**Hand-over: visit to the tool-rental firm**

They rent wafer sorters and inspection stations to chip plants. They need a five-axis atmospheric wafer robot with two vacuum blades, so that one visit to a station takes out a finished wafer and leaves a fresh one. Volume is about 150 a year. Units change tools several times a year, and hurried crews sometimes crash them while teaching.

What they need:

- Wafers of 200 and 300 mm, 0.725 to 0.775 mm thick, from all 25 slots of a carrier at 10 mm pitch. Payload 0.5 kg on each blade.
- Wafer centre at least 750 mm from the turning axis, over at least 300°.
- Lift at 250 mm/s, turning at 270°/s with the reach drawn in, and a straight stroke into a station that peaks at 1 m/s. Repeatability ±0.1 mm.
- At most 45 kg, since two people carry it. The body takes at most 400 x 400 mm of deck, and the whole robot stands at most 800 mm high when lowered.
- Their decks have four M10 holes on 222 x 295 mm. The drives sit in the tool's cabinet, which runs on 220 V single phase and feeds 560 W of motors. House vacuum is 53 kPa below room pressure.
- Cleanroom use, with exhaust under the deck. Nothing may shed onto wafers, and static must drain away.
- Stops to IEC 60204-1, category 1. If power fails, the lift must not sink and wafers must stay on. An axis that runs on at full speed must not wreck the robot.
- After a move, a fitter resets it with hand keys and simple gauges.

This is a premium product: downtime hurts them more than price. We are a small-batch machine shop. There is no money for moulds or casting patterns, and one bench of fitters builds everything.

**Design reasoning**

## What the brief asks of the axes

Twenty-five slots span 240 mm. Serving them with either blade adds the height between the blades, 20 mm, and picking adds about 12 mm: 272 mm. I take a 320 mm lift, which leaves 48 mm for stations at other heights.

The worst static case is the arm straight with 0.5 kg on both blades. The worst event is that same arm running on at top speed. I estimate the lifted mass at 19.5 kg with payload, so the lift carries 191 N.

## Layout

| Choice | Taken | Alternative, and why it loses |
|---|---|---|
| Reach | Folding arm, two 280 mm links | A slide on a turntable: with the wafer 294 mm past its carriage, its rail must always stand 456 mm out to serve 750 mm. The folded arm's elbow ends at 334 mm |
| Lift | Ball screw 16 x 10 | A belt on a 28-tooth, 5 mm pitch pulley: 191 N x 22.3 mm = 4.3 N m, against 0.64 N m from a 200 W motor. It would need a gearbox |
| Wrist motors | Two flat 30 W motors, 125 g each | 40 mm flanged servos, 450 g each: link 2 is 32.5 mm deep inside, so they won't fit even lying down |
| Blades | Milled aluminium | Alumina is stiffer, but needs firing and diamond grinding, and it shatters in a teaching crash |

Straight, the arm puts the wafer at 280 + 280 + 294 = 854 mm. At 750 mm the elbow is still bent by 71°, so it can still drive the stroke.

Both wrists share one axis at the end of link 2. The blades lie 20 mm apart, two carrier slots, and the upper hand passes 3 mm above the lower hand's cover.

## Torque and force, axis by axis

Inertias are estimates with the arm straight and loaded.

| Axis | Need | Available |
|---|---|---|
| Lift | 191 N; 250 mm/s ÷ 10 mm = 1,500 rpm | 340 N rated, 1,000 N peak; 3,000 rpm |
| Shoulder, 80:1 | 2.1 kg m² to 270°/s in 0.2 s: 49 N m | 34 N m rated, 74 N m peak |
| Elbow, 50 x 44/36 = 61:1 | 0.55 kg m² to 290°/s in 0.15 s: 19 N m | 13 N m rated, 30 N m peak |
| Wrists, 22.1:1 | 0.05 kg m² to 270°/s in 0.1 s: 2.4 N m | 2 N m rated, 4.5 N m peak |

The shoulder motor turns at 3,600 rpm at top speed. That is above its rated 3,000 but below its 6,000 limit, so it is for the middle of a move only.

Shoulder and elbow use hollow strain wave units with crossed roller outputs, which have no backlash to spoil repeatability. The wrists use two stages of 3GT belt without flank play. An absolute ring encoder on each wrist pulley reads behind both belts; one of its 2¹⁹ counts is 0.0035 mm at the wafer's centre.

The elbow motor hangs on the shoulder's axis, inside the drum, and a belt runs along link 1. Its weight adds almost nothing to the arm's inertia.

Two size 15 rails carry four blocks. With the arm straight and pointing away from them, the overhang is about 55 N m. Over the 72 mm between blocks and two rails, that is 380 N a block against 11.4 kN. The lower wrist's bearings are only 14 mm apart, and they carry both hands, since the upper wrist's shaft runs inside the lower one's. With both blades forward, the payload's 1 kg at 294 mm gives 2.9 N m, or 206 N on each.

## When power fails or an axis runs on

The lift brake holds 1.3 N m, or 817 N at the nut, against 191 N. The hinges are vertical, so they need no brake.

At shoulder and elbow, a steel slide lies between two urethane bars in an arc pocket. The straight arm brings 23 J and 21 J, which I estimate one bar absorbs within 16 and 18 mm. The shoulder's striker is a 10 mm hardened pin: 2.9 kN x 19.5 mm ÷ 98 mm³ = 577 MPa. The slide's softer nose governs: 2.9 kN x 31.7 mm ÷ 162 mm³ = 567 MPa, against about 650 MPa yield. All this takes the drive as off. At peak torque it would add 17 J and 12 J, so the stops must be reworked for that, or the cabinet must cut the torque first.

The lift meets two urethane buffers at each end, with 0.6 J besides its motor and screw. How far they give must be worked out: lowered, link 1 lies 2.5 mm above the handles.

The wrists need no stops. Vacuum enters them through rotary seals, so no line winds up, and the lower blade clears the elbow's cap by 3 mm before it sags.

## Blade and vacuum

The blade is 3.5 mm thick, with its prongs thinned from below to 2.5 mm. It enters a 9.2 mm gap between wafers. The tips reach 16 mm past the wafer's centre, so a wafer stays lying without vacuum. The groove's 372 mm² at 50 kPa pulls with 18.6 N.

Each blade has its own valve, which is open without power, and its own switch. A 0.6 mm orifice ahead of each valve keeps an open blade from starving the other.

## Clean air, cables and earth

An 80 mm fan blows down through slots in the floor plate, so air enters at every gap. A floating ring closes the gap round the column, and a skirt under the turning deck dips 9 mm into it.

Eleven lines pass a hanging energy chain of 48 mm radius. Eight of them and an earth lead go on through the hollow shoulder. Those for link 2 part at couplings in link 1, so a fitter can change link 2 without pulling the harness.

Earth leads run to the platform and both links. The blades drain through a dissipative coat, bare roots and conductive bearing grease.

## Pieces, at 150 a year

Nothing here pays for a mould, so shapes suit cutters, lathe and laser.

| Pieces | Material | Process and what it asks |
|---|---|---|
| Frame, carriage, links, hands, blades | Aluminium 6061-T6 | Milled. Each link's joint bores can be cut in one set-up from below; its pocket corners are 5.5 mm |
| Column, bulkhead, drum, deck, pulleys, liners | Aluminium 6061-T6 | Turned; mating pilots in one chucking where possible |
| Side, top and rear covers, connector panel | Aluminium 5052-H32 | Laser; only the side cover is bent, and the panel's ends are milled thinner |
| Wrist shafts, idler axles | Stainless 303 | Turned |
| Motor plates, chain plate, reader bracket, sensor flag | Stainless 304 | Laser |
| Handles | Stainless 304 | Bent bar |
| Stop slides | Steel 42CrMo4, nickel-plated | Milled from quenched and tempered stock |
| Column seal; pulley guard | Acetal | Laser; milled |
| Line clamps, line guide | PA12 | Printed |
| Junction board | FR4 | Etched, assembled |

Motors, reducers, screw, rails, bearings, belts, valves, switches, encoders and energy chain are bought.

## Building and resetting

Fan, board, manifold, screw, lift motor and uprights go on the floor plate first. The carriage is built on the bench with the shoulder drive in its column, then lowered in. Side cover, top plate, top cover and deck follow, then link 1, link 2 as a pre-built unit, the hands, and last the connector panel and rear cover.

After a move, 4 mm gauge pins through reamed holes zero every hinge. Four set screws under each blade's root level it against a dial gauge.

The rear cover comes off with the robot bolted down. The side cover draws forwards only once the two front hold-down bolts are out.

## Check against the brief

- Wafers of 200 and 300 mm: met, both lie over the groove with their centre 294 mm from the wrist.
- Carrier slots: met, 320 mm against 272 mm.
- Payload 0.5 kg a blade: drives and rails are sized for it. The wrist bearings, and the tip sag of about 0.9 mm by estimate, are to be tested.
- Reach: met, 854 mm against 750 mm. Turning range: met, 340° against 300°.
- Lift 250 mm/s: met, at half the motor's rated speed.
- Turning 270°/s, drawn in: met. The loaded, straight arm must swing slower.
- Stroke 1 m/s: the elbow's 500°/s allows it at any bend above 49°; acceleration without wafer slip is to be tested.
- Repeatability ±0.1 mm: to be tested.
- Mass: met by estimate, 39.6 kg. That is 7% over the 37 kg I set as the specification, so 2.6 kg must come off or that figure be corrected, and the first unit must be weighed.
- Deck space: met, 350 x 329 mm over the handles, without the cables' plugs at the rear. Height: met, 704 mm against 800 mm.
- Bolt pattern: met, four 11 mm holes on 222 x 295 mm. Motors: met, 560 W. The 220 V supply goes to the drives' cabinet.
- Vacuum at 53 kPa: wafer detection to be tested.
- Particles and static: to be tested.
- Power loss: the brake's force is met; wafers staying on through a stop is to be tested.
- Category 1 stop: depends on the cabinet's drives; to be tested.
- Overrun: sized by estimate with the drive off, to be tested. The lift and a pushing drive are open, as above.
- Teaching crashes: a bent blade unscrews; the load on the wrist bearings isn't worked out yet.
- Reset with hand tools: met, with hex keys, gauge pins and a dial gauge.
- Cost: not costed.

Weak spots that stay open: the short wrist bearing span, whose load must be summed with the hands' own weight before release, and aluminium blades that sag more than ceramic ones, and must get thicker if the test fails.

The handles leave 120 mm between the legs, which is 95 mm for a large hand plus 25 mm for glove and play. Handles with 77 mm would be 43 mm short: a gloved hand couldn't close round them with all its fingers, and two people could drop 39.6 kg.

design.py (build123d, millimetres) builds the pieces and their assembly, and ends with product, the parts list, where each made piece names the folder of its shop programs. Its other words: bodies: what moves as one, the first standing still; joins: how the copies of a body hold; joints: a tree, each at 0 in the pose drawn; stops: copies that meet at the end of a range; couples: gears, screws, belts and cables; cables: drawn only; order: each copy with the way it comes from, and how far; show: about six seconds of the product at work; stands: false if it is held, hung or bolted down; mounted: what a wall, door or bench holds; yearly: how many are made in a year; spec: the ratings, loads, sizes and flows of such a product; drives: what moves each axis; tools: tool points with their payload; tolerances: datums, sizes and fits that matter, by piece. Part 1 of 6:

FILE: design.py
"""Five-axis atmospheric wafer robot: lift, shoulder, elbow and two wrists with a vacuum blade each."""
import math
from functools import cache
from typing import NamedTuple

from build123d import *


# ---- Box
BOX_W, BOX_D, BOX_H, BOX_R = 350, 270, 528, 8
FLOOR_T, FLOOR_FLANGE, FLOOR_CLIP = 20, 25, 10
MOUNT_X, MOUNT_D, JACK_STEP = 111, 11, 15  # M10 hold-down bolts, each between two M6 levelling holes
SHEET, COVER_RETURN = 2, 30  # covers; the side cover's returns at the rear
REAR_W, PANEL_H, PANEL_T = 332, 105, 5  # rear cover and connector panel
PANEL_IN = SHEET - PANEL_T  # the panel lies flush with the rear cover, which leaves an M10 washer room at the rear bolts
TOP_T, TOP_PLAY = 10, 0.2  # plate under the top cover
TOP_Z = BOX_H - SHEET - TOP_T
FRAME_H = TOP_Z - FLOOR_T
TOP_COVER_AT = [(x, y) for x in (78, -150) for y in (72, -72)]  # countersunk screws, evenly about the column
HANDLE_X, HANDLE_Y, HANDLE_W, HANDLE_D = -4, 125, 129, 9  # leaves 120 between the legs, for a gloved hand
HANDLE_KNEE, HANDLE_H, HANDLE_LEAN = 27, 51, 35
HANDLE_R = 9
HANDLE_NOTCH = HANDLE_D + 0.5  # the top cover drops over the fitted handles by a notch behind each leg
SWITCH_X, SWITCH_Y, SWITCH_PITCH, SWITCH_BODY, SWITCH_BEZEL = 130, 76, 31.4, 30, 48
POST, POST_X, POST_Y = 20, 157, 123  # corner posts
PANEL_LEVELS, REAR_LEVELS, CLIP_LEVELS = (25, 85), (125, 300, 475), (200, 335)  # holes up a post
COVER_OWN_LEVEL, COVER_OWN_D = CLIP_LEVELS[1], 10  # the side cover's own two screws, which the rear cover clears
FRAME_PIN_D, FRAME_PIN_L, POST_PIN_AT = 4, 12, (6, 6)  # dowels of posts, screw block and top plate

# ---- Lift
STROKE = 320
UPRIGHT_X, UPRIGHT_D, UPRIGHT_T, RAIL_Y = 95, 70, 20, 57
UPRIGHT_NECK, UPRIGHT_NOTCH, RAIL_SHOULDER = 18, 60, 2.5  # the notch clears the vacuum switches
RAIL_L, RAIL_Z, RAIL_W, RAIL_PITCH, RAIL_SINK = 478, 275, 15, 60, 5.3  # profile rail size 15
BLOCK_H, BLOCK_W, BLOCK_L, BLOCK_HOLES, BLOCK_LEVELS = 28, 34, 61.4, 26, (31, 103)
BACK_T, BACK_W, BACK_H, BACK_Z = 12, 150, 134, 41  # carriage plate
BACK_X = UPRIGHT_X - BLOCK_H - BACK_T
BACK_FOOT, BACK_NOTCH = 6, (44, 12)  # the plate's two feet stand on the bottom buffers; the notch between them clears pulley and belt
PLATFORM_T, PLATFORM_R, PLATFORM_TONGUE, PILOT = 16, 93, 110, 2
PLATFORM_Z = BACK_Z + BACK_H
GUSSET_Y, GUSSET_T, GUSSET_L, GUSSET_H = 31, 12, 100, 115
GUSSET_TOP_AT, GUSSET_BACK_AT, GUSSET_ARM_AT = (25, 92), (30, 100), [(68, 25), (90, 25)]
SCREW_X, SCREW_D, LEAD, SCREW_JOURNAL, SCREW_END = 88, 16, 10, 12, 10  # ball screw 16 x 10
NUT_D, NUT_L, NUT_FLANGE_T, NUT_PCD = 28, 57, 10, 38
NUT_SEAT_Z, NUT_SEAT_H, NUT_SEAT_W, NUT_SEAT_AT = 105, 30, 56, (20.5, 8, 22)
FIXED_L, FIXED_W, FIXED_H, FIXED_TUNNEL, FIXED_CAP_T = 34, 78, 54, (54, 35), 4  # block of the fixed bearing; the lower rail blocks pass on both sides of it
NIP = 0.1  # the fixed bearing stands so far out of its seat, so that the cap clamps it
BRIDGE_H, BRIDGE_T, BRIDGE_LEG, BRIDGE_SPAN = 36, 8, (47, 11), 70  # carries a 60 mm servo
WELL_W, WELL_DEPTH = 52, 7  # a recess in the floor plate, through which the lift belt is passed under the screw's end
BUFFER_D, BUFFER_H, BUFFER_Y = 14, 20, 66  # at the top
BOTTOM_BUFFER_D, BOTTOM_BUFFER_H, BOTTOM_BUFFER_Y = 20, BACK_Z - BACK_FOOT - FLOOR_T, 52  # they stop the lift before link 1 meets a handle
HAND_HOLE_R, HAND_HOLE_X = 80, -22  # opening in the platform, for the arm's lines and the shoulder motor's plugs and belt
SENSOR_X, SENSOR_LEVELS, SENSOR_HOLES = 110, (90, 147.5, 426), 19  # bottom, origin and top; the outer two switch 2 mm before the ends
FLAG_Z, FLAG_L, FLAG_H, FLAG_T = 98, 48, 20, 1.5
CHAIN_X, CHAIN_R, CHAIN_BEND_Z, CHAIN_PITCH, CHAIN_LINKS = -84.5, 48, 105, 20, 18  # a hanging energy chain carries the arm's lines; its bend rises by half the stroke
CHAIN_W, CHAIN_H, CHAIN_CHEEK, CHAIN_BAR, CHAIN_HOLES = 58, 15, 4, 2, 30
CHAIN_FIXED_Y, CHAIN_MOVING_Z = POST / 2 - POST_Y - CHAIN_H / 2, CHAIN_BEND_Z + CHAIN_PITCH
CHAIN_MOVING_Y, CHAIN_FIXED_Z = CHAIN_FIXED_Y + 2 * CHAIN_R, CHAIN_BEND_Z + round((CHAIN_LINKS - 1) * CHAIN_PITCH - math.pi * CHAIN_R)
CHAIN_PLATE_T, CHAIN_PLATE_LEVELS, CHAIN_ARM_T = 4, (REAR_LEVELS[1], CLIP_LEVELS[1]), 5  # they hold its ends on the front post and the front gusset
CHAIN_ARM_STEP = CHAIN_MOVING_Y - CHAIN_H / 2 + GUSSET_Y + GUSSET_T / 2
LINE_CLAMP_L, LINE_CLAMP_H, LINE_CLAMP_HOLES, LINE_CLAMP_UP, SQUEEZE = 68, 14, 58, 34, 0.2  # a clamp above each end grips every line in a groove of its own
LINE_PITCH, LINES = 4.5, {"earth": 3, "lower tube": 4, "lower power": 3.2, "lower encoder": 3, "elbow encoder": 3, "elbow power": 4, "upper power": 3.2, "upper tube": 4,
                          "upper encoder": 3, "shoulder power": 4.4, "shoulder encoder": 3}  # their diameters, side by side from left to right

# ---- Column and shoulder
COLUMN_X, COLUMN_D, COLUMN_TOP = -36, 178, 549
COLUMN_BORE, COLUMN_PCD, SEAL_D, SEAL_T, SEAL_RECESS = 166, 172, 192, 4, 4.3
COLUMN_Z = PLATFORM_Z + PLATFORM_T - PILOT
BULKHEAD_D, BULKHEAD_T, BULKHEAD_Z, BULKHEAD_PILOT = 165, 22, 427, 10
COLUMN_FLANGE_BORE, COLUMN_FLANGE_T, COLUMN_TOP_BORE, BULKHEAD_PCD = 141, 8, 169, 154  # the bulkhead is screwed up against a turned flange in the column
DECK_Z, DECK_H = 550, 24
SKIRT_PCD, SKIRT_ANGLE = 169, 153  # four countersunk screws by the deck's rim hold its skirt
SKIRT_BORE, SKIRT_LIP = 160, 10  # the skirt's lip dips into the column as a labyrinth
DECK_T, NECK_D, NECK_PCD, NECK_PILOT, NECK_BORE = 12, 96, 75, 66, 62
DRUM_D, DRUM_BORE, DRUM_FLOOR, DOG_BORE, DOG_WALL_H = 88, 64, 7, 54, 23  # the wall is thicker where it holds the dog
SPIGOT = 1.5  # centres a hub in the recess of its reducer's output
STOP_ANGLE, NOSE_END, NOSE_OVER = 90, 69.5, 3  # the shoulder's dead sector faces the rear; the dog meets a slide's nose 1 degree past each limit
DOG_D, DOG_L, DOG_Z, STOP_PLAY = 10, 40, 12.5, 0.2  # a hardened pin; a slide's play in its pocket
MOUTH_R = 3  # of the mouths round which the lines bend
SHOULDER_RANGE, ELBOW_RANGE, WRIST_RANGE = 340, 320, 330
# Each hinge is zeroed with a 4 mm gauge pin, which passes a reamed hole in each of its links: the shoulder, with link 1 to the front, from the rear of the column;
# the elbow, bent by 90 degrees, from under its cap
ZERO_D, SHOULDER_ZERO_Z, WRIST_ZERO_AT = 4, 544, (36, -14)

# ---- Links
LINK, LINK_W, LINK_H, LINK_GAP, LINK_CHAMFER, LINK1_Z = 280, 108, 38, 4, 1.5, 586
SHOULDER_ANGLE, ELBOW_BEND, LOWER_TURN, UPPER_TURN = 212.6, 128.3, -55.9, -116.2
CAP_W, CAP_STRETCH, CAP_T, CAP_SCREW_R = 105, 18, 2.5, 48
PLUCK_X, PLUCK_Z, PLUCK_D = 249, 13, 4  # side hole through which the elbow belt is plucked
LID_T, LID_W, LID_START, HUB_R = 2.5, 104, 30, 52
ROOM_W, ROOM_START, ROOM_R, CEILING, ACCESS_W = 96, 42, 5.5, 35, 86  # the hollow of a link
LID_AT = [(37, 46), (37, -46), (100, -47), (165, 47), (228, 47), (228, -47)]  # link 2
LID_1_XS, LID_1_Y = (86, 165, 228), 47  # link 1: all its lid's screws lie outside the deck
BOSS_R, CAP_BOSS_R, PAD_Z, LINK1_FLOOR, ELBOW_PAD_Z, ELBOW_PAD_L = 4.5, 3.5, 29, 6, 20.5, 57
TIP_BOSS_R, TIP_BOSS_X = 3, 47.7  # takes the last screw of link 2's lid, beyond the wrist's pulleys
ELBOW_RING_H, ELBOW_WEB, ELBOW_STOP_R, ELBOW_GROOVE = 10, 4, 47.25, 5.5
ELBOW_BOSS_D, ELBOW_BOSS_TOP = 31, 5.5  # lengthens the liner's seat in the web
ELBOW_NOSE_W, ELBOW_NOSE_L, ELBOW_GROOVE_DEPTH = 4.5, 14, 5  # the nose of the elbow's slide stands in a groove of link 2
ELBOW_PLATE_T, ELBOW_PLATE_SPAN, ELBOW_BELT_Z = 4, 72, 15
GUARD_Z, GUARD_T, GUARD_SPAN, GUARD_HALF = 11, 4, 80, 26  # a fixed plate between the elbow's pulley and the lines that pass under it
GUARD_DISH, SPOUT_D, SPOUT_BORE, SPOUT_TOP = (48, 1.8), 17, 14.6, 20  # the lines bend round its flared spout, which stands still as they do
GUIDE_X, GUIDE_SLOT, GUIDE_WALL, GUIDE_H, GUIDE_SHIELD = 26.2, (4.8, 25), 1.5, 15, 22  # a chimney leads the lines up past the elbow motor's plate, pulley and belt
GUIDE_GAP, GUIDE_GAP_Y, GUIDE_FOOT_T, GUIDE_AT = 3.6, -1.5, 3, [(35, 25), (35, -25)]  # they are pressed in one by one through its gap, the tubes last

# ---- Wrists; heights count from the underside of link 2
HOUSING_D, HOUSING_FLANGE_D, HOUSING_FLANGE_T, HOUSING_PCD, HOUSING_Z = 52, 68, 2.5, 60, 19
WRIST_PAD_Z, PORT_Z, PORT_ANGLE, PORT_D = 31, 28.4, 165, 1.5  # rotary vacuum feed of the lower hand
BARB_SEAT, BARB_NOTCH = (7, 0.5), (11.5, 2)  # spot face for its barb's gasket, and room in link 2 for a socket wrench
GLAND_D, GLAND_W, GLAND_DEPTH, CHAMBER_D = 39, 2.2, 2.8, 37  # its two PTFE seals, each pressed in from its own end, and the chamber between them
OUTER_END, OUTER_FLANGE_D, OUTER_PCD, OUTER_BORE, OUTER_PORT_R = 18.2, 48, 41, 19, 14.5  # hollow shaft
INNER_END, INNER_HEAD_D, INNER_PCD, INNER_END_PCD = 15, 22, 15, 9.8  # inner shaft
WRIST_PIN_D, WRIST_PIN_L = 2.5, 6  # two pins, pressed into holes reamed through the inner pulley and its shaft together, carry the torque; they end below the bearing
SHIM = 0.2  # on each wrist pulley's collar; chosen from 0.1 to 0.55 on the measured stack, to preload the bearings by 0.02
WHEEL_Z, INNER_BELT_Z, OUTER_BELT_Z, FACE = 6.5, 13.5, 21.3, 6.6  # middles of the three belt levels, tooth face
RIM_D, RIM_T = 87.6, 0.8  # flange of a wrist pulley
AXLE_FLANGE_D, AXLE_FLANGE_T, AXLE_SPAN, AXLE_END = 36, 3, 27, 5.5
WAVE_H, WAVE_FREE, WAVE_T = 0.8, 1.4, 0.13  # a wave spring under each idler preloads its two bearings with 15 N
WAVE_TURNS, WAVES = 4, 3.5  # its turns, and the waves in each
IDLER_BEARING_Z = AXLE_END + WAVE_H
FLAT_MOTOR_D, FLAT_MOTOR_L, FLAT_MOTOR_Z, FLAT_MOTOR_PCD, FLAT_MOTOR_PILOT, MOTOR_CEILING = 43, 23, 12.8, 24, 14.4, 36.5
WRIST_PLATE_T, EARS = 2.5, [(25, -12), (-20, -19)]  # both screws of a motor's plate lie clear of its belt
CODE_D, CODE_BORE, CODE_T, READER_GAP = 80, 64, 2, 0.3  # each wrist pulley carries the code ring of an absolute encoder
READER_R, READER_W, READER_H, READER_HALF, READER_LEAD_Z = 35, 9, 5, 22, 2.2  # its reader is an arc of twice so many degrees
BRACKET_Z, BRACKET_T, BRACKET_AT = 5.5, 2.5, [(-42, -43.5), (-24, -43.5)]  # carries the upper wrist's reader
LEDGE_END = 3  # the bracket's ledge ends so far past its last screw, clear of the wrist belts
OUTER_CODE_Z, INNER_CODE_Z = WRIST_PAD_Z - READER_H - READER_GAP - CODE_T, BRACKET_Z + READER_H + READER_GAP
UNION_LUG, UNION_LUG_W, FORK_PLAY = 12, 5, 0.75  # the rotary union hangs on its stem alone; a loose fork in the bracket keeps it from turning

# ---- Hands and blades
HAND_Z, HAND_PITCH, HAND_T, HAND_COVER_T, CLAMP_TOP = 39, 20, 10.5, 6.5, 14.5
HAND_REAR, HAND_CORNER, HAND_WAIST, HAND_COVER_END, CLAMP_START, HAND_END = -36, -26, 10, 57, 94, 127
HAND_HALF, HAND_REAR_HALF, CLAMP_HALF, TAB_L, TAB_W = 38.5, 30, 26.5, 6, 17
HAND_COVER_AT = [(52, 27.5), (52, -27.5), (-30, 28.5), (-30, -28.5)]
HUB_DEPTH, SEAT_Z, BLADE_ROOT, CLAMP_AT = 4, 4.5, 96, [(x, y) for x in (104, 119) for y in (10, -10)]
# Four set screws under a blade's root raise it by up to 0.1 against the clamp's screws: 4 mrad of pitch, which is 0.8 at the wafer's centre, and 3 mrad of roll.
LEVEL_AT, LEVEL_SCREW_L = [(x, y) for x in (100.5, 123) for y in (16.5, -16.5)], 4
HAND_PIN_D, HAND_PIN_L, BLADE_PINS_AT = 3, 6, [(111, 16), (111, -14)]  # dowels of hubs and blades; unevenly set, so a blade fits only face up
HEAD_ROOM = 4  # under a hand's cover, for the hub's screws
DROP_X, BLADE_PORT_X, AIR_D, TAPE_W, TAPE_T = 30, 110, 2, 6, 0.2  # vacuum channels and the tapes that close them
BLADE_GLAND = (5, 0.7)  # takes a 3 x 1 O-ring, which seals on the blade's tape and follows it when the blade is levelled
BLADE_NECK, BLADE_W, BLADE_FLARE, BLADE_SHOULDER, BLADE_TIP = 41, 118, 194, 242, 310
NOTCH_X, NOTCH_R, GROOVE_X, GROOVE_L, GROOVE_W, GROOVE_FLOOR = 300, 46, 246, 94, 4, 2.5
BLADE_T, PRONG_T, PRONG_X = 3.5, 2.5, 256  # the top is one face, lapped flat; the prongs are thinned from below
BLADE_MARKS, MARK_W, MARK_DEPTH = (183, BLADE_FLARE), 1, 0.1  # scribed lines, by which the stations are taught
WAFER_X = BLADE_MARKS[-1] + 200 / 2  # a 200 mm wafer's edge lies on the last line; a 300 mm one has the same centre, 16 mm inside the tips

# ---- Electrics and vacuum
FAN_AT, FAN_SIZE, FAN_H, FAN_HOLES, FAN_BORE = (-15, -85), 80, 25, 71.5, 76
BOARD_AT, BOARD_L, BOARD_W, BOARD_T, BOARD_LIFT, BOARD_HOLES = (-70, 62), 110, 60, 1.6, 8, (100, 50)
BOARD_PLUGS = {"controller": (-16, 22), "lower switch": (14, 22), "upper switch": (30, 22), "bottom sensor": (-36, -22), "origin sensor": (-21, -22),
               "top sensor": (-6, -22), "fan": (9, -22), "lower valve": (22, -22), "upper valve": (35, -22)}  # middles of the sockets
MANIFOLD_AT, MANIFOLD_L, MANIFOLD_W, MANIFOLD_H, VALVE_X, VALVE_Y = (20, 92), 64, 52, 18, 13, 5
VALVE_AT, BRANCH_Y = [(5, 15), (-5, -15)], -20
ORIFICE_D, ORIFICE_L = 0.6, 4  # in the supply port under each valve, ahead of its switch
SOCKET_XS, SOCKET_Z, SOCKET_D, SOCKET_HOLES = (-68, -23, 22), 80, 28, 27  # power, encoders and signals, all between the rear levelling screws
INLET_X, PANEL_EARTH_AT = 66, (-35, 25)  # vacuum inlet; the panel's earth screw
SPOT_FACE, BITE_T = (10, 0.3), 0.6  # bare seat of an earth screw; height of a serrated washer that has been pulled down
EARTH_AT, PLATFORM_EARTH_AT, EARTH_CLIP_AT = (-140, 40), [(0, -8), (0, 8)], 33  # a clip so far from its tag takes the pull of the lead to link 1
LINK1_EARTH_AT, LINK2_EARTH_AT = [(118, 40.5), (134, 40.5)], (43, 20)  # on a pad in link 1, and under link 2's cap
CLIP_D, CLIP_REACH, CLIP_RISE, FLOOR_CLIP_Y = 13, 14, 9.1, -45  # the arm's eleven lines pack to 13.1, so that these clips grip them
FLAT_CLIP_X, WALL_CLIP_X, WALL_RUN_Z, ROOF_RUN = 185, 192, 6.3, [(70, -9), (150, 3), (190, 12)]  # adhesive clips keep the lines off the belts in the links
COUPLING_X, COUPLING_L, COUPLING_PITCH, COUPLING_RISE = 120, 30, 11, 5.5  # the lines to link 2 are parted under link 1's ceiling

# ---- Standard sizes: ISO metric coarse threads, ISO 273 clearance holes, ISO 4762, 10642 and 7380 heads
PITCH = {2.5: 0.45, 3: 0.5, 4: 0.7, 5: 0.8, 6: 1}
CLEARANCE = {2.5: 2.9, 3: 3.4, 4: 4.5, 5: 5.5, 6: 6.6}
CAP_HEAD = {2.5: (4.5, 2), 3: (5.5, 2.5), 4: (7, 3), 5: (8.5, 4), 6: (10, 5)}  # diameter, key
SUNK_HEAD, BUTTON_HEAD = 2.24, (1.9, 0.55)  # times the thread
TIGHT, SLIP = 0.02, 0.04  # a pin's hole is reamed so much under size where it is pressed in, and over size where a pair of pins slides in
K5, M6, G6 = 0.005, 0.01, 0.01  # a shaft is so much over its bearing's bore; a pressed seat and a sliding axle are so much under size
UP, DOWN, RIGHT, LEFT, REAR, FRONT = (0, 0, 1), (0, 0, -1), (1, 0, 0), (-1, 0, 0), (0, 1, 0), (0, -1, 0)
LOW = (Align.CENTER, Align.CENTER, Align.MIN)


class Bearing(NamedTuple):
    bore: float
    d: float
    w: float

    @property
    def land(self):
        """Outside of the inner ring: the most that a shaft's shoulder may measure."""
        return round(self.bore + 0.32 * (self.d - self.bore), 1)


FIXED_BEARING, FLOATING_BEARING = Bearing(SCREW_JOURNAL, 28, 16), Bearing(SCREW_END, 19, 5)  # 7001 pair, 6800
OUTER_BEARING, INNER_BEARING, IDLER_BEARING = Bearing(35, 44, 5), Bearing(15, 21, 4), Bearing(5, 11, 4)  # 6707, 6702, MR115


class Reducer(NamedTuple):
    """A hollow strain wave unit; heights count from the seat of its flange."""
    ratio: int
    flange_d: float
    flange_t: float
    pcd: float
    body_d: float
    depth: float
    out_z: float
    in_z: float
    bore: float
    out_d: float
    out_pcd: float
    out_count: int
    out_m: float
    in_d: float
    in_pcd: float

    @property
    def recess(self):
        """Diameter of the 2 mm deep recess in the output's face; the input shaft ends in it, 1 mm above that face."""
        return self.bore + 10


SHOULDER_GEAR = Reducer(80, 95, 8, 84, 74, 25.5, 19, -31.5, 21, 62, 46, 8, 4, 34, 27.5)  # size 20
ELBOW_GEAR = Reducer(50, 84, 7, 74, 64, 28.5, 20, -35.5, 19, 54, 40, 12, 3, 32, 26)  # size 17
SHOULDER_SEAT_Z = BULKHEAD_Z + BULKHEAD_T
DRUM_Z = SHOULDER_SEAT_Z + SHOULDER_GEAR.out_z
DRUM_H = DECK_Z + DECK_H - DECK_T + PILOT - DRUM_Z
NECK_TOP = LINK1_Z - DECK_Z
ELBOW_SEAT_Z = LINK_H + ELBOW_RING_H
ELBOW_HUB_Z = ELBOW_SEAT_Z + ELBOW_GEAR.out_z - LINK_H - LINK_GAP


class Stop(NamedTuple):
    """An end stop: a steel slide lies between two urethane bars in an arc pocket, and crushes one of them when its nose is struck; slide is half its angle."""
    r: float
    width: float
    depth: float
    slide: float
    bar_w: float
    bar_h: float
    bar_l: float

    @property
    def bar(self):
        return math.degrees(self.bar_l / self.r)

    @property
    def half(self):
        """Angle to the centre of each round end of the pocket, which presses 0.3 into its bar."""
        return round(self.slide + self.bar - math.degrees((math.sqrt(self.width ** 2 - self.bar_w ** 2) / 2 + 0.3) / self.r), 1)


# The straight, loaded arm brings 23 J to the shoulder's stop and 21 J to the elbow's at top speed. The bars take that in 16 and 18 mm, with 2.7 and 2.5 kN.
# The shoulder's slide is struck high above its bar, so it is long against cocking, and runs in cleanroom grease on its pocket's floor and walls and on the flange
SHOULDER_STOP, ELBOW_STOP = Stop(68, 19, 17, 20, 15, 12, 45), Stop(46.5, 13, 15, 15, 11, 10, 42)


class Key(NamedTuple):
    """A square parallel key, DIN 6885 A, and the depth of its keyway in the shaft."""
    w: float
    sunk: float
    length: float
    chamfer: float


MOTOR_KEY, SCREW_KEY, KEY_Z = Key(5, 3, 16, 0.3), Key(3, 1.8, 16, 0.2), 6  # a key's middle lies so far above its belt's


class Servo(NamedTuple):
    """A flanged AC servo motor; its shaft has a keyway or a flat."""
    size: float
    flange_t: float
    length: float
    pilot: float
    pcd: float
    m: float
    shaft_d: float
    shaft_l: float
    key: Key = None


LIFT_SERVO, SHOULDER_SERVO = Servo(60, 8, 118, 50, 70, 5, 14, 30, MOTOR_KEY), Servo(60, 8, 78, 50, 70, 5, 14, 30, MOTOR_KEY)  # 200 W with and without brake
ELBOW_SERVO = Servo(40, 5, 69, 30, 46, 4, 8, 25)  # 100 W


class Tooth(NamedTuple):
    """A round-tooth belt form: pitch line to the land and to the back; depth, radius, flank angle and tip radius of a pulley's groove; a tooth's play in it."""
    name: str
    pitch: float
    land: float
    back: float
    depth: float
    groove_r: float
    flank: float
    tip_r: float
    play: float

    def radius(self, teeth):
        return teeth * self.pitch / (2 * math.pi)

    def tip(self, teeth):
        return round(self.radius(teeth) - self.land, 2)

    def groove(self, teeth):
        """One side of the groove on +x: its bottom, both ends of its flank, and the middle and the end of the radius that runs out into the tip."""
        centre, reach = self.tip(teeth) - self.depth + self.groove_r, self.tip(teeth) - self.tip_r + 0.02
        along, across = polar(centre, self.flank)
        length = math.sqrt(reach ** 2 - (self.groove_r + self.tip_r - across) ** 2) - along
        root = polar(self.groove_r, 90 + self.flank, (centre, 0))
        crown = polar(length, self.flank, root)
        rounding = polar(self.tip_r, 90 + self.flank, crown)
        end = math.degrees(math.atan2(rounding[1], rounding[0]))
        return (centre - self.groove_r, 0), root, crown, polar(self.tip_r, (self.flank - 90 + end) / 2, rounding), polar(self.tip_r, end, rounding)


HTD3, HTD5 = Tooth("HTD 3M", 3, 0.38, 0.8, 1.28, 0.91, 9, 0.28, 0.05), Tooth("HTD 5M", 5, 0.57, 1.17, 2.16, 1.56, 6, 0.48, 0.05)
GT3 = Tooth("3GT", 3, 0.38, 0.9, 1.14, 0.85, 10, 0.25, 0.01)  # a positioning form without flank play, for the wrists, which have no reducer behind their belts


class Belt(NamedTuple):
    """A toothed belt from its driving pulley at the origin to the driven one on +x."""
    form: Tooth
    width: float
    teeth: int
    driver: int
    driven: int

    @property
    def centres(self):
        r1, r2, c = self.form.radius(self.driver), self.form.radius(self.driven), self.teeth * self.form.pitch / 2
        for _ in range(40):
            a = math.asin((r2 - r1) / c)
            c = (self.teeth * self.form.pitch - r1 * (math.pi - 2 * a) - r2 * (math.pi + 2 * a)) / (2 * math.cos(a))
        return round(c, 1)


LIFT_BELT, SHOULDER_BELT = Belt(HTD5, 9, 49, 28, 28), Belt(HTD5, 9, 47, 28, 28)
ELBOW_BELT = Belt(HTD3, 6, 227, 36, 44)
FIRST_BELT = Belt(GT3, 6, 80, 14, 62)  # wrist motor to idler
LOWER_BELT, UPPER_BELT = Belt(GT3, 6, 155, 18, 90), Belt(GT3, 6, 110, 18, 90)  # idler to wrist
SHORT_BELT_Z, SHORT_FACE, ELBOW_FACE, ELBOW_RIM = 12, 11, 7, 1.5  # the belt's middle above a bridge's feet; widths of the pulleys and of a flange
INPUT_WEB, OUTER_WEB, INNER_WEB = {SHOULDER_GEAR: 8, ELBOW_GEAR: 2.5}, 2.5, 3  # under the pulleys' screws
IDLER_NECK_D, DISH_D = 19, 76  # the outer pulley's boss turns inside the inner pulley's dish
LOWER_IDLER_WAY, LOWER_MOTOR_WAY, UPPER_IDLER_WAY, UPPER_MOTOR_WAY = 173.5, 172, 180, 205  # from wrist to idler to motor


def polar(r, angle, about=(0, 0)):
    return about[0] + r * math.cos(math.radians(angle)), about[1] + r * math.sin(math.radians(angle))


def ring(pcd, count, start=0, about=(0, 0)):
    return [polar(pcd / 2, start + 360 * k / count, about) for k in range(count)]


def grid(dx, dy, about=(0, 0)):
    return [(about[0] + i * dx / 2, about[1] + j * dy / 2) for i in (1, -1) for j in (1, -1)]


def on(z, points):
    return [(x, y, z) for x, y in points]


LOWER_IDLER_AT = polar(LOWER_BELT.centres, LOWER_IDLER_WAY, (LINK, 0))
UPPER_IDLER_AT = polar(UPPER_BELT.centres, UPPER_IDLER_WAY, (LINK, 0))
LOWER_MOTOR_AT = polar(FIRST_BELT.centres, LOWER_MOTOR_WAY, LOWER_IDLER_AT)
UPPER_MOTOR_AT = polar(FIRST_BELT.centres, UPPER_MOTOR_WAY, UPPER_IDLER_AT)
LIFT_MOTOR_X = SCREW_X + LIFT_BELT.centres
ELBOW_MOTOR_X = LINK - ELBOW_BELT.centres


# ---- Holes


class Holes(NamedTuple):
    """Like holes: their mouths, the way that the tool goes, size and depth; head is the mouth's counterbore (diameter, depth) or countersink (diameter, 0)."""
    at: list
    way: tuple
    d: float
    depth: float
    kind: str = "drill"
    through: bool = True
    head: tuple = ()

    @property
    def core(self):
        """Diameter and depth of the drilled hole, before tap or reamer."""
        if self.kind == "tap":
            return round(self.d - PITCH[self.d], 2), self.depth + (0 if self.through else 2 * PITCH[self.d])
        if self.kind == "ream":
            return round(self.d - 0.2, 1), self.depth + (0 if self.through else 0.6)
        return self.d, self.depth


def tapped(m, depth, at, way, through=False):
    return Holes(at, way, m, depth, "tap", through)


def reamed(d, depth, at, way, through=False):
    return Holes(at, way, d, depth, "ream", through)


def milled(d, depth, at, way, through=True):
    return Holes([at], way, d, depth, "mill", through)


def seat(d, depth, at, way, through=True):
    """An H7 bore with its lead-in."""
    return Holes([at], way, d, depth, "seat", through, (d + 1, 0))


def cleared(m, depth, at, way, bored=0):
    return Holes(at, way, CLEARANCE[m], depth, head=(CAP_HEAD[m][0] + 1, bored) if bored else ())


def sunk(m, depth, at, way):
    return Holes(at, way, CLEARANCE[m], depth, head=(SUNK_HEAD * m, 0))


def mouths(holes, down=0):
    """A place at each hole, z pointing out of it."""
    return [Plane(Vector(p) + Vector(holes.way) * down, z_dir=-Vector(holes.way)).location for p in holes.at]


def seats(*groups):
    """Where the screws of these holes bear."""
    return [place for holes in groups for place in mouths(holes, holes.head[1] if holes.head else 0)]


def drill(*groups):
    """Cuts holes into the part that is being built."""
    for holes in groups:
        r, depth = holes.d / 2, holes.depth
        profile = [(0, 0.5), (r, 0.5), (r, -depth), (0, -depth)]
        if holes.kind in ("tap", "ream") and not holes.through:
            core, deep = holes.core
            profile[3:] = [(core / 2, -depth), (core / 2, -deep), (0, -deep)]
        if holes.head:
            wide, deep = holes.head[0] / 2, holes.head[1]
            profile[1:2] = [(wide, 0.5), (wide, -deep), (r, -deep or r - wide)]
        tool = Solid.revolve(Face(Wire.make_polygon([(x, 0, z) for x, z in profile])), 360, Axis.Z)
        add([tool.moved(place) for place in mouths(holes)], mode=Mode.SUBTRACT)


POSTS_AT = [(-POST_X, POST_Y), (POST_X, POST_Y), (-POST_X, -POST_Y)]
UPRIGHTS_AT = [(UPRIGHT_X, RAIL_Y), (UPRIGHT_X, -RAIL_Y)]
UPRIGHT_FEET, UPRIGHT_PINS = (10, 60), (23, 47)  # along an upright's foot
UPRIGHT_TOP_AT, UPRIGHT_TOP_PIN_AT = (7, 3), (13.5, -5.5)  # screw and dowel in its neck
UPRIGHT_WINDOWS = [(43, 120 + 125 * k) for k in range(3)]
FIXED_SPAN = 67
FIXED_FEET, FIXED_PINS = grid(18, FIXED_SPAN), ring(FIXED_SPAN, 2, 90)
BRIDGE_FEET = grid(40, BRIDGE_SPAN)  # beside the servo's plugs, so that a straight driver passes them
BUFFERS_AT, BOTTOM_BUFFERS_AT = [[(BACK_X + BACK_T / 2, side * y) for side in (1, -1)] for y in (BUFFER_Y, BOTTOM_BUFFER_Y)]
MOUNTS_AT = grid(2 * MOUNT_X, BOX_D + FLOOR_FLANGE)
HANDLES_AT = grid(HANDLE_W, 2 * HANDLE_Y, (HANDLE_X, 0))
MANIFOLD_FEET = [(27, -12), (-27, -12)]
CAP_AT = [(0, CAP_SCREW_R), (0, -CAP_SCREW_R), (CAP_STRETCH + CAP_SCREW_R, 0)]
RAIL_LEVELS = [RAIL_Z + RAIL_PITCH * (k - 3.5) for k in range(8)]
SENSOR_SCREWS = [z + side * SENSOR_HOLES / 2 for z in SENSOR_LEVELS for side in (1, -1)]
BACK_TOP_YS = (-36, -12, 12, 36)
FLAG_SCREWS = (5, -5)
BULKHEAD_AT, BULKHEAD_PIN_AT = [polar(BULKHEAD_PCD / 2, 160 + 27.5 * k) for k in range(9)], [polar(BULKHEAD_PCD / 2, 256)]  # the stop lies in the gap
COLUMN_PIN_AT, COLUMN_PIN_D, COLUMN_PIN_L = [polar(COLUMN_PCD / 2, 105)], 3, 10  # clocks the column on the platform
NUT_AT = [polar(NUT_PCD / 2, a) for a in (45, 90, 135, 225, 270, 315)]
FIXED_CAP_AT, FIXED_SEAT_Z = grid(20, 40), FIXED_H + NIP - FIXED_BEARING.w
NECK_AT, NECK_PIN_AT, NECK_PIN_L = ring(NECK_PCD, 6), [polar(40, 150)], 32  # one dowel clocks drum, deck and link 1
DECK_WEB = NECK_TOP - DECK_H + DECK_T - PILOT
SKIRT_AT, SKIRT_TOP = ring(SKIRT_PCD, 4, SKIRT_ANGLE), DECK_H - DECK_T + SPIGOT
ELBOW_PLATE_AT = [(0, ELBOW_PLATE_SPAN / 2), (0, -ELBOW_PLATE_SPAN / 2)]
LINK1_LID_AT = [(x, side * LID_1_Y) for x in LID_1_XS for side in (1, -1)] + [(LINK + LID_1_Y, 0)]
LINK2_LID_AT, GUARD_AT = LID_AT + [(LINK + TIP_BOSS_X, 0)], ring(GUARD_SPAN, 2, 90)
WRIST_POSTS_AT = [(LOWER_MOTOR_AT[0] - x, LOWER_MOTOR_AT[1] - y) for x, y in EARS] + [(UPPER_MOTOR_AT[0] + x, UPPER_MOTOR_AT[1] + y) for x, y in EARS]
AXLES_AT = ring(AXLE_SPAN, 2, LOWER_IDLER_WAY, LOWER_IDLER_AT) + ring(AXLE_SPAN, 2, UPPER_IDLER_WAY, UPPER_IDLER_AT)
OUTER_END_AT, OUTER_TOP_AT = ring(2 * OUTER_PORT_R, 4, 45), ring(OUTER_PCD, 6, 30)
INNER_END_AT, INNER_TOP_AT, WRIST_PINS_AT = [polar(INNER_END_PCD / 2, a) for a in (60, 120, 240, 300)], ring(INNER_PCD, 3, 60), ring(INNER_END_PCD, 2)
OUTER_READER_WAY, INNER_READER_WAY = 90, 270
HOUSING_TURN = PORT_ANGLE - 180
OUTER_PIN_AT, INNER_PIN_AT = ring(OUTER_PCD, 1, 180), ring(16, 1, 120)  # each hand fits its shaft in one way only
OUTER_TOP, INNER_TOP = HAND_Z + HUB_DEPTH, HAND_Z + HAND_PITCH + HUB_DEPTH
VALVES_AT = [(-VALVE_X, VALVE_Y), (VALVE_X, VALVE_Y)]
SOCKET_SCREWS = [p for x in SOCKET_XS for p in grid(SOCKET_HOLES, SOCKET_HOLES, (x, SOCKET_Z))]


def shifted(points, by):
    return [(x + by[0], y + by[1]) for x, y in points]


def along_uprights(steps):
    return [(x + step, y) for x, y in UPRIGHTS_AT for step in steps]


def reader_screws(way):
    return [polar(READER_R, way + side * (READER_HALF - 7)) for side in (1, -1)]


def chain_screws(end_z):
    """(x, z) of the screws of a chain's end, and of those of the clamp above it."""
    return [[(CHAIN_X + side * span / 2, end_z + up) for side in (1, -1)] for span, up in ((CHAIN_HOLES, CHAIN_PITCH / 2), (LINE_CLAMP_HOLES, LINE_CLAMP_UP))]


def earthing(z, points, way):
    """An earth screw's thread under its bare spot face."""
    return tapped(4, 9, on(z, points), way)._replace(head=SPOT_FACE)


HOLES = {  # by piece, in its own coordinates
    "floor_plate": dict(
        mounts=Holes(on(FLOOR_T, MOUNTS_AT), DOWN, MOUNT_D, FLOOR_T),
        jacks=tapped(6, FLOOR_T, on(FLOOR_T, [(x + side * JACK_STEP, y) for x, y in MOUNTS_AT for side in (1, -1)]), DOWN, True),
        feet=cleared(6, FLOOR_T, on(0, along_uprights(UPRIGHT_FEET) + shifted(FIXED_FEET, (SCREW_X, 0)) + POSTS_AT), UP, 7),
        pins=reamed(6 - TIGHT, 10, on(FLOOR_T, along_uprights(UPRIGHT_PINS)), DOWN),
        dowels=reamed(FRAME_PIN_D - TIGHT, FRAME_PIN_L / 2, on(FLOOR_T, shifted(FIXED_PINS, (SCREW_X, 0)) + shifted(POSTS_AT, POST_PIN_AT)), DOWN),
        bridge=tapped(5, 11, on(FLOOR_T, shifted(BRIDGE_FEET, (LIFT_MOTOR_X, 0)) + BOTTOM_BUFFERS_AT), DOWN),
        fittings=tapped(4, 11.5, on(FLOOR_T, grid(FAN_HOLES, FAN_HOLES, FAN_AT) + shifted(MANIFOLD_FEET, MANIFOLD_AT) + [(-POST_X, FLOOR_CLIP_Y)]), DOWN),
        earth=earthing(FLOOR_T, [EARTH_AT], DOWN),
        board=tapped(3, 7, on(FLOOR_T, grid(*BOARD_HOLES, BOARD_AT)), DOWN)),
    "top_plate": dict(
        screws=cleared(6, TOP_T, on(TOP_T, shifted(UPRIGHTS_AT, UPRIGHT_TOP_AT) + POSTS_AT), DOWN, 6.5),
        pins=reamed(FRAME_PIN_D + SLIP, TOP_T, on(0, shifted(UPRIGHTS_AT, UPRIGHT_TOP_PIN_AT)), UP, True),
        cover=tapped(3, 7, on(TOP_T, TOP_COVER_AT), DOWN),
        handles=cleared(5, TOP_T, on(0, HANDLES_AT), UP),
        buffers=tapped(5, TOP_T, on(0, BUFFERS_AT), UP, True)),
    "top_cover": dict(screws=sunk(3, SHEET, on(SHEET, TOP_COVER_AT), DOWN)),
    "upright": dict(
        sensors=tapped(3, 6.5, [(SENSOR_X - UPRIGHT_X, -UPRIGHT_T / 2, z - FLOOR_T) for z in SENSOR_SCREWS], REAR),
        rail=tapped(4, 8, [(0, 0, z - FLOOR_T) for z in RAIL_LEVELS], RIGHT),
        feet=tapped(6, 14, [(x, 0, 0) for x in UPRIGHT_FEET], UP),
        pins=reamed(6 + SLIP, 11, [(x, 0, 0) for x in UPRIGHT_PINS], UP),
        top=tapped(6, 14, on(FRAME_H, [UPRIGHT_TOP_AT]), DOWN),
        dowel=reamed(FRAME_PIN_D - TIGHT, FRAME_PIN_L / 2, on(FRAME_H, [UPRIGHT_TOP_PIN_AT]), DOWN)),
    "post": dict(
        sides=tapped(4, POST, [(0, POST / 2, z) for z in PANEL_LEVELS + REAR_LEVELS + CLIP_LEVELS], FRONT, True),
        foot=tapped(6, 14, [(0, 0, 0)], UP),
        pin=reamed(FRAME_PIN_D + SLIP, FRAME_PIN_L / 2 + 1, on(0, [POST_PIN_AT]), UP),
        top=tapped(6, 14, [(0, 0, FRAME_H)], DOWN)),
    "screw_block": dict(
        cap=tapped(4, 9.5, on(FIXED_H, FIXED_CAP_AT), DOWN),
        feet=tapped(6, 14, on(0, FIXED_FEET), UP),
        pins=reamed(FRAME_PIN_D + SLIP, FRAME_PIN_L / 2 + 1, on(0, FIXED_PINS), UP)),
    "bearing_cap": dict(screws=cleared(4, FIXED_CAP_T, on(FIXED_CAP_T, FIXED_CAP_AT), DOWN)),
    "motor_bridge": dict(motor=tapped(5, BRIDGE_T, on(BRIDGE_H, ring(LIFT_SERVO.pcd, 4, 45)), DOWN, True)),
    "nut_seat": dict(
        nut=tapped(5, 11.5, on(0, NUT_AT), UP),
        back=tapped(4, 9.5, [(BACK_X + BACK_T - SCREW_X, side * NUT_SEAT_AT[0], z) for side in (1, -1) for z in NUT_SEAT_AT[1:]], RIGHT)),
    "carriage_plate": dict(
        blocks=cleared(4, BACK_T, [(0, y, z) for side in (1, -1) for level in BLOCK_LEVELS for y, z in grid(BLOCK_HOLES, BLOCK_HOLES, (side * RAIL_Y, level))], RIGHT),
        seat=cleared(4, BACK_T, [(0, side * NUT_SEAT_AT[0], NUT_SEAT_Z - BACK_Z + z) for side in (1, -1) for z in NUT_SEAT_AT[1:]], RIGHT),
        gussets=cleared(6, BACK_T, [(BACK_T, side * GUSSET_Y, BACK_H - v) for side in (1, -1) for v in GUSSET_BACK_AT], LEFT, 6.5),
        top=tapped(6, 14, [(BACK_T / 2, y, BACK_H) for y in BACK_TOP_YS], DOWN),
        flag=tapped(3, 7.5, [(BACK_T / 2, -BACK_W / 2, FLAG_Z - BACK_Z + z) for z in FLAG_SCREWS], REAR)),
    "gusset": dict(
        arm=tapped(5, GUSSET_T, [(-u, -GUSSET_T / 2, -v) for u, v in GUSSET_ARM_AT], REAR, True),
        top=tapped(6, 14, [(-u, 0, 0) for u in GUSSET_TOP_AT], DOWN),
        back=tapped(6, 16, [(0, 0, -v) for v in GUSSET_BACK_AT], LEFT)),
    "platform": dict(
        gussets=cleared(6, PLATFORM_T - PILOT, [(BACK_X - COLUMN_X - u, side * GUSSET_Y, PLATFORM_T - PILOT) for side in (1, -1) for u in GUSSET_TOP_AT], DOWN, 6.5),
        back=cleared(6, PLATFORM_T, [(BACK_X + BACK_T / 2 - COLUMN_X, y, PLATFORM_T) for y in BACK_TOP_YS], DOWN, 8.5),
        column=cleared(3, PLATFORM_T - PILOT, on(0, ring(COLUMN_PCD, 12)), UP, 4),
        pin=reamed(COLUMN_PIN_D - TIGHT, COLUMN_PIN_L / 2, on(PLATFORM_T - PILOT, COLUMN_PIN_AT), DOWN),
        earth=earthing(PLATFORM_T - PILOT, PLATFORM_EARTH_AT, DOWN)),
    "chain_plate": dict(
        chain=tapped(4, CHAIN_PLATE_T, [(x, 0, z) for screws in chain_screws(CHAIN_FIXED_Z) for x, z in screws], REAR, True),
        post=cleared(4, CHAIN_PLATE_T, [(-POST_X, CHAIN_PLATE_T, FLOOR_T + z) for z in CHAIN_PLATE_LEVELS], FRONT)),
    "chain_arm": dict(
        chain=tapped(4, CHAIN_ARM_T + CHAIN_ARM_STEP, [(x, CHAIN_ARM_STEP, z) for screws in chain_screws(CHAIN_MOVING_Z) for x, z in screws], FRONT, True),
        gusset=cleared(5, CHAIN_ARM_T, [(BACK_X - u, -CHAIN_ARM_T, PLATFORM_Z - v) for u, v in GUSSET_ARM_AT], REAR)),
    "line_clamp": dict(screws=cleared(4, CHAIN_H / 2, [(side * LINE_CLAMP_HOLES / 2, CHAIN_H / 2, 0) for side in (1, -1)], FRONT)),
    "column": dict(
        foot=tapped(3, 7, on(0, ring(COLUMN_PCD, 12)), UP),
        pin=reamed(COLUMN_PIN_D + SLIP, COLUMN_PIN_L / 2 + 1, on(0, COLUMN_PIN_AT), UP),
        flange=cleared(4, COLUMN_FLANGE_T, on(SHOULDER_SEAT_Z + COLUMN_FLANGE_T - COLUMN_Z, BULKHEAD_AT), DOWN),
        dowel=reamed(FRAME_PIN_D + SLIP, COLUMN_FLANGE_T, on(SHOULDER_SEAT_Z + COLUMN_FLANGE_T - COLUMN_Z, BULKHEAD_PIN_AT), DOWN, True),
        zero=reamed(ZERO_D, (COLUMN_D - COLUMN_TOP_BORE) / 2 + 0.1, [(0, COLUMN_D / 2, SHOULDER_ZERO_Z - COLUMN_Z)], FRONT, True)),
    "bulkhead": dict(
        reducer=tapped(3, 9, on(BULKHEAD_T, ring(SHOULDER_GEAR.pcd, 12)), DOWN),
        column=tapped(4, 13.5, on(BULKHEAD_T, BULKHEAD_AT), DOWN),
        dowel=reamed(FRAME_PIN_D - TIGHT, FRAME_PIN_L / 2, on(BULKHEAD_T, BULKHEAD_PIN_AT), DOWN),
        bridge=tapped(5, 10.5, on(0, shifted(BRIDGE_FEET, (SHOULDER_BELT.centres, 0))), UP)),
    "shoulder_pulley": dict(screws=cleared(3, INPUT_WEB[SHOULDER_GEAR], on(-SHORT_FACE / 2, ring(SHOULDER_GEAR.in_pcd, 6)), UP)),
    "drum": dict(
        hub=cleared(4, DRUM_FLOOR, on(DRUM_FLOOR, ring(SHOULDER_GEAR.out_pcd, SHOULDER_GEAR.out_count)), DOWN),
        top=tapped(5, 13.5, on(DRUM_H, NECK_AT), DOWN),
        pin=reamed(4 + SLIP, 6, on(DRUM_H, NECK_PIN_AT), DOWN),
        dog=reamed(DOG_D - TIGHT, (DRUM_D - DOG_BORE) / 2 + 0.4, [(DRUM_D / 2, 0, DOG_Z)], LEFT, True)),
    "deck": dict(
        screws=cleared(5, DECK_WEB, on(NECK_TOP, NECK_AT), DOWN),
        pin=reamed(4 - TIGHT, DECK_WEB, on(NECK_TOP, NECK_PIN_AT), DOWN, True),
        skirt=sunk(3, DECK_H - SKIRT_TOP, on(DECK_H, SKIRT_AT), DOWN)),
    "deck_skirt": dict(
        screws=tapped(3, 7, on(SKIRT_TOP, SKIRT_AT), DOWN),
        zero=reamed(ZERO_D, (COLUMN_BORE - SKIRT_BORE) / 2 + 0.1, [(-COLUMN_BORE / 2, 0, SHOULDER_ZERO_Z - DECK_Z)], RIGHT, True)),
    "link_1": dict(
        cap=tapped(3, 6.5, on(LINK_H, CAP_AT), DOWN),
        reducer=tapped(3, 9, on(LINK_H, ring(ELBOW_GEAR.pcd, 12, 0, (LINK, 0))), DOWN),
        zero=reamed(ZERO_D, 6, on(LINK_H, [(LINK, -ELBOW_STOP_R)]), DOWN),
        guide=tapped(3, LINK1_FLOOR, on(0, GUIDE_AT), UP, True),
        earth=earthing(ELBOW_PAD_Z, LINK1_EARTH_AT, UP),
        neck=cleared(5, LINK1_FLOOR, on(LINK1_FLOOR, NECK_AT), DOWN),
        pin=reamed(4, LINK1_FLOOR, on(0, NECK_PIN_AT), UP, True),
        plate=tapped(4, LINK1_FLOOR, on(0, shifted(ELBOW_PLATE_AT, (ELBOW_MOTOR_X, 0))), UP, True),
        lid=tapped(3, 6.5, on(LID_T, LINK1_LID_AT), UP),
        guard=tapped(3, 7, on(GUARD_Z, shifted(GUARD_AT, (LINK, 0))), UP),
        pluck=Holes([(PLUCK_X, LINK_W / 2, PLUCK_Z)], FRONT, PLUCK_D, (LINK_W - ROOM_W) / 2)),

    "link_2": dict(
        cap=tapped(3, 6.5, on(LINK_H, CAP_AT), DOWN),
        hub=sunk(3, ELBOW_WEB, on(ELBOW_HUB_Z + ELBOW_WEB, ring(ELBOW_GEAR.out_pcd, ELBOW_GEAR.out_count)), DOWN),
        housing=tapped(3, LINK_H - HOUSING_FLANGE_T - WRIST_PAD_Z, on(LINK_H - HOUSING_FLANGE_T, ring(HOUSING_PCD, 4, 45, (LINK, 0))), DOWN, True),
        zero=reamed(ZERO_D, LINK_H - ELBOW_GROOVE_DEPTH, on(LINK_H, [(-ELBOW_STOP_R, 0)]), DOWN, True),
        wrist_zero=reamed(ZERO_D, 4, on(LINK_H, shifted([WRIST_ZERO_AT], (LINK, 0))), DOWN),
        earth=earthing(ELBOW_HUB_Z + ELBOW_WEB, [LINK2_EARTH_AT], DOWN),
        lid=tapped(3, 6.5, on(LID_T, LINK2_LID_AT), UP),
        bracket=tapped(3, 6.5, on(BRACKET_Z, shifted(BRACKET_AT, (LINK, 0))), UP),
        reader=tapped(2.5, 4.4, on(WRIST_PAD_Z, shifted(reader_screws(OUTER_READER_WAY), (LINK, 0))), UP),
        posts=tapped(3, 7, on(FLAT_MOTOR_Z, WRIST_POSTS_AT), UP),
        axles=tapped(3, 5.8, on(PAD_Z, AXLES_AT), UP)),
    "lid_1": dict(screws=sunk(3, LID_T, on(0, LINK1_LID_AT), UP)),
    "lid_2": dict(screws=sunk(3, LID_T, on(0, LINK2_LID_AT), UP)),
    "cap": dict(screws=sunk(3, CAP_T, on(CAP_T, CAP_AT), DOWN)),
    "elbow_ring": dict(screws=cleared(3, ELBOW_RING_H, on(ELBOW_RING_H, ring(ELBOW_GEAR.pcd, 12)), DOWN)),
    "elbow_pulley": dict(screws=sunk(3, INPUT_WEB[ELBOW_GEAR], on(-ELBOW_FACE / 2 - ELBOW_RIM, ring(ELBOW_GEAR.in_pcd, 6)), UP)),
    "elbow_motor_plate": dict(motor=tapped(4, ELBOW_PLATE_T, on(ELBOW_PLATE_T, ring(ELBOW_SERVO.pcd, 4, 45)), DOWN, True)),
    "pulley_guard": dict(screws=cleared(3, GUARD_T, on(GUARD_Z - GUARD_T, GUARD_AT), UP)),
    "line_guide": dict(screws=cleared(3, GUIDE_FOOT_T, on(GUIDE_FOOT_T, GUIDE_AT), DOWN)),
    "wrist_motor_plate": dict(motor=sunk(3, WRIST_PLATE_T, on(0, ring(FLAT_MOTOR_PCD, 3, 90)), UP)),
    "reader_bracket": dict(
        screws=sunk(3, BRACKET_T, on(BRACKET_Z - BRACKET_T, BRACKET_AT), UP),
        reader=tapped(2.5, BRACKET_T, on(BRACKET_Z, reader_screws(INNER_READER_WAY)), DOWN, True)),
    "wrist_housing": dict(
        screws=sunk(3, HOUSING_FLANGE_T, on(LINK_H, ring(HOUSING_PCD, 4, 45 - HOUSING_TURN)), DOWN),
        port=tapped(3, 4.4, [(-HOUSING_D / 2, 0, PORT_Z)], RIGHT)._replace(head=BARB_SEAT),
        feed=Holes([(-HOUSING_D / 2, 0, PORT_Z)], RIGHT, PORT_D, (HOUSING_D - CHAMBER_D) / 2 + 0.1)),
    "outer_shaft": dict(
        hand=tapped(3, OUTER_TOP - LINK_H - 0.5, on(OUTER_TOP, OUTER_TOP_AT), DOWN, True),
        air=Holes([(OUTER_PORT_R, 0, OUTER_TOP)], DOWN, AIR_D, OUTER_TOP - PORT_Z + 1, through=False, head=(5, 0.8)),
        pin=reamed(HAND_PIN_D - TIGHT, HAND_PIN_L / 2, on(OUTER_TOP, OUTER_PIN_AT), DOWN),
        feed=Holes([(OUTER_BEARING.bore / 2, 0, PORT_Z)], LEFT, PORT_D, 3, through=False, head=(PORT_D + 0.6, 0)),  # countersunk, since a seal's lip slides over it
        pulley=tapped(3, 6.3, on(OUTER_END, OUTER_END_AT), UP)),
    "inner_shaft": dict(
        hand=tapped(3, 5, on(INNER_TOP, INNER_TOP_AT), DOWN),
        dowel=reamed(HAND_PIN_D - TIGHT, HAND_PIN_L / 2, on(INNER_TOP, INNER_PIN_AT), DOWN),
        pulley=tapped(2.5, 6, on(INNER_END, INNER_END_AT), UP),
        pins=reamed(WRIST_PIN_D - TIGHT, WRIST_PIN_L - INNER_WEB + 0.5, on(INNER_END, WRIST_PINS_AT), UP)),
    "outer_pulley": dict(screws=sunk(3, OUTER_WEB, on(OUTER_END - OUTER_WEB, OUTER_END_AT), UP)),
    "inner_pulley": dict(
        screws=cleared(2.5, INNER_WEB, on(INNER_END - INNER_WEB, INNER_END_AT), UP),
        pins=reamed(WRIST_PIN_D - TIGHT, INNER_WEB, on(INNER_END - INNER_WEB, WRIST_PINS_AT), UP, True)),
    "idler": dict(access=Holes(on(WHEEL_Z + FACE / 2, ring(AXLE_SPAN + 2, 4)), DOWN, 7, FACE)),
    "hand": dict(
        cover=tapped(3, 6.5, on(HAND_T, HAND_COVER_AT), DOWN),
        drop=Holes([(DROP_X, 0, HAND_T)], DOWN, AIR_D, HAND_T),
        blade=Holes([(BLADE_PORT_X, 0, SEAT_Z)], DOWN, AIR_D, SEAT_Z, head=BLADE_GLAND),
        dowels=reamed(HAND_PIN_D - TIGHT, HAND_PIN_L / 2, on(SEAT_Z, BLADE_PINS_AT), DOWN),
        zero=reamed(ZERO_D, HAND_T, on(HAND_T, [WRIST_ZERO_AT]), DOWN, True),
        level=tapped(4, SEAT_Z, on(0, LEVEL_AT), UP, True),
        clamp=sunk(3, SEAT_Z, on(0, CLAMP_AT), UP)),
    "lower_hand": dict(
        hub=cleared(3, HAND_T - HUB_DEPTH, on(HAND_T, OUTER_TOP_AT), DOWN),
        pin=reamed(HAND_PIN_D + SLIP, HAND_T - HUB_DEPTH, on(HAND_T, OUTER_PIN_AT), DOWN, True),
        port=Holes([(OUTER_PORT_R, 0, HAND_T)], DOWN, AIR_D, HAND_T - HUB_DEPTH)),
    "upper_hand": dict(
        hub=cleared(3, HAND_T - HUB_DEPTH, on(HAND_T, INNER_TOP_AT), DOWN),
        pin=reamed(HAND_PIN_D + SLIP, HAND_T - HUB_DEPTH, on(HAND_T, INNER_PIN_AT), DOWN, True),
        port=Holes([(0, 0, HAND_T)], DOWN, AIR_D, HAND_T - HUB_DEPTH)),
    "hand_cover": dict(screws=sunk(3, HAND_COVER_T, on(HAND_COVER_T, HAND_COVER_AT), DOWN)),
    "lower_hand_cover": dict(zero=cleared(ZERO_D, HAND_COVER_T - HEAD_ROOM, on(HAND_COVER_T, [WRIST_ZERO_AT]), DOWN)),
    "blade_clamp": dict(screws=tapped(3, 4.7, on(SEAT_Z + BLADE_T, CLAMP_AT), UP)),
    "blade": dict(
        screws=cleared(3, BLADE_T, on(BLADE_T, CLAMP_AT), DOWN),
        pins=reamed(HAND_PIN_D + SLIP, BLADE_T, on(BLADE_T, BLADE_PINS_AT), DOWN, True),
        port=Holes([(GROOVE_X, 0, BLADE_T)], DOWN, AIR_D, BLADE_T)),
    "manifold": dict(
        feet=cleared(4, MANIFOLD_H, on(MANIFOLD_H, MANIFOLD_FEET), DOWN),
        valves=tapped(3, 7, on(MANIFOLD_H, [p for at in VALVES_AT for p in shifted(VALVE_AT, at)]), DOWN),
        supplies=tapped(3, 7.6, on(MANIFOLD_H, shifted(VALVES_AT, (0, 5))), DOWN, True),
        ports=Holes(on(MANIFOLD_H, shifted(VALVES_AT, (0, -5))), DOWN, 3, MANIFOLD_H / 2, through=False),
        branches=tapped(5, 6, on(MANIFOLD_H, [(x, BRANCH_Y) for x, y in VALVES_AT]), DOWN),
        gallery=Holes([(MANIFOLD_L / 2, VALVE_Y + 5, MANIFOLD_H / 2)], LEFT, 4.2, MANIFOLD_L / 2 + VALVE_X + 2, through=False),
        inlet=tapped(5, 6, [(MANIFOLD_L / 2, VALVE_Y + 5, MANIFOLD_H / 2)], LEFT),
        lines=Holes([(x, -MANIFOLD_W / 2, MANIFOLD_H / 2) for x, y in VALVES_AT], REAR, 4.2, MANIFOLD_W / 2 + 2, through=False),
        outlets=tapped(5, 5.5, [(x, -MANIFOLD_W / 2, MANIFOLD_H / 2) for x, y in VALVES_AT], REAR)),
    "connector_panel": dict(
        sockets=tapped(3, PANEL_T, [(x, SHEET, z) for x, z in SOCKET_SCREWS], FRONT, True),
        earth=tapped(4, PANEL_T, [(PANEL_EARTH_AT[0], PANEL_IN, PANEL_EARTH_AT[1])], REAR, True),
        screws=cleared(4, SHEET, [(x, SHEET, z) for z in PANEL_LEVELS for x in (POST_X, -POST_X)], FRONT)),
}
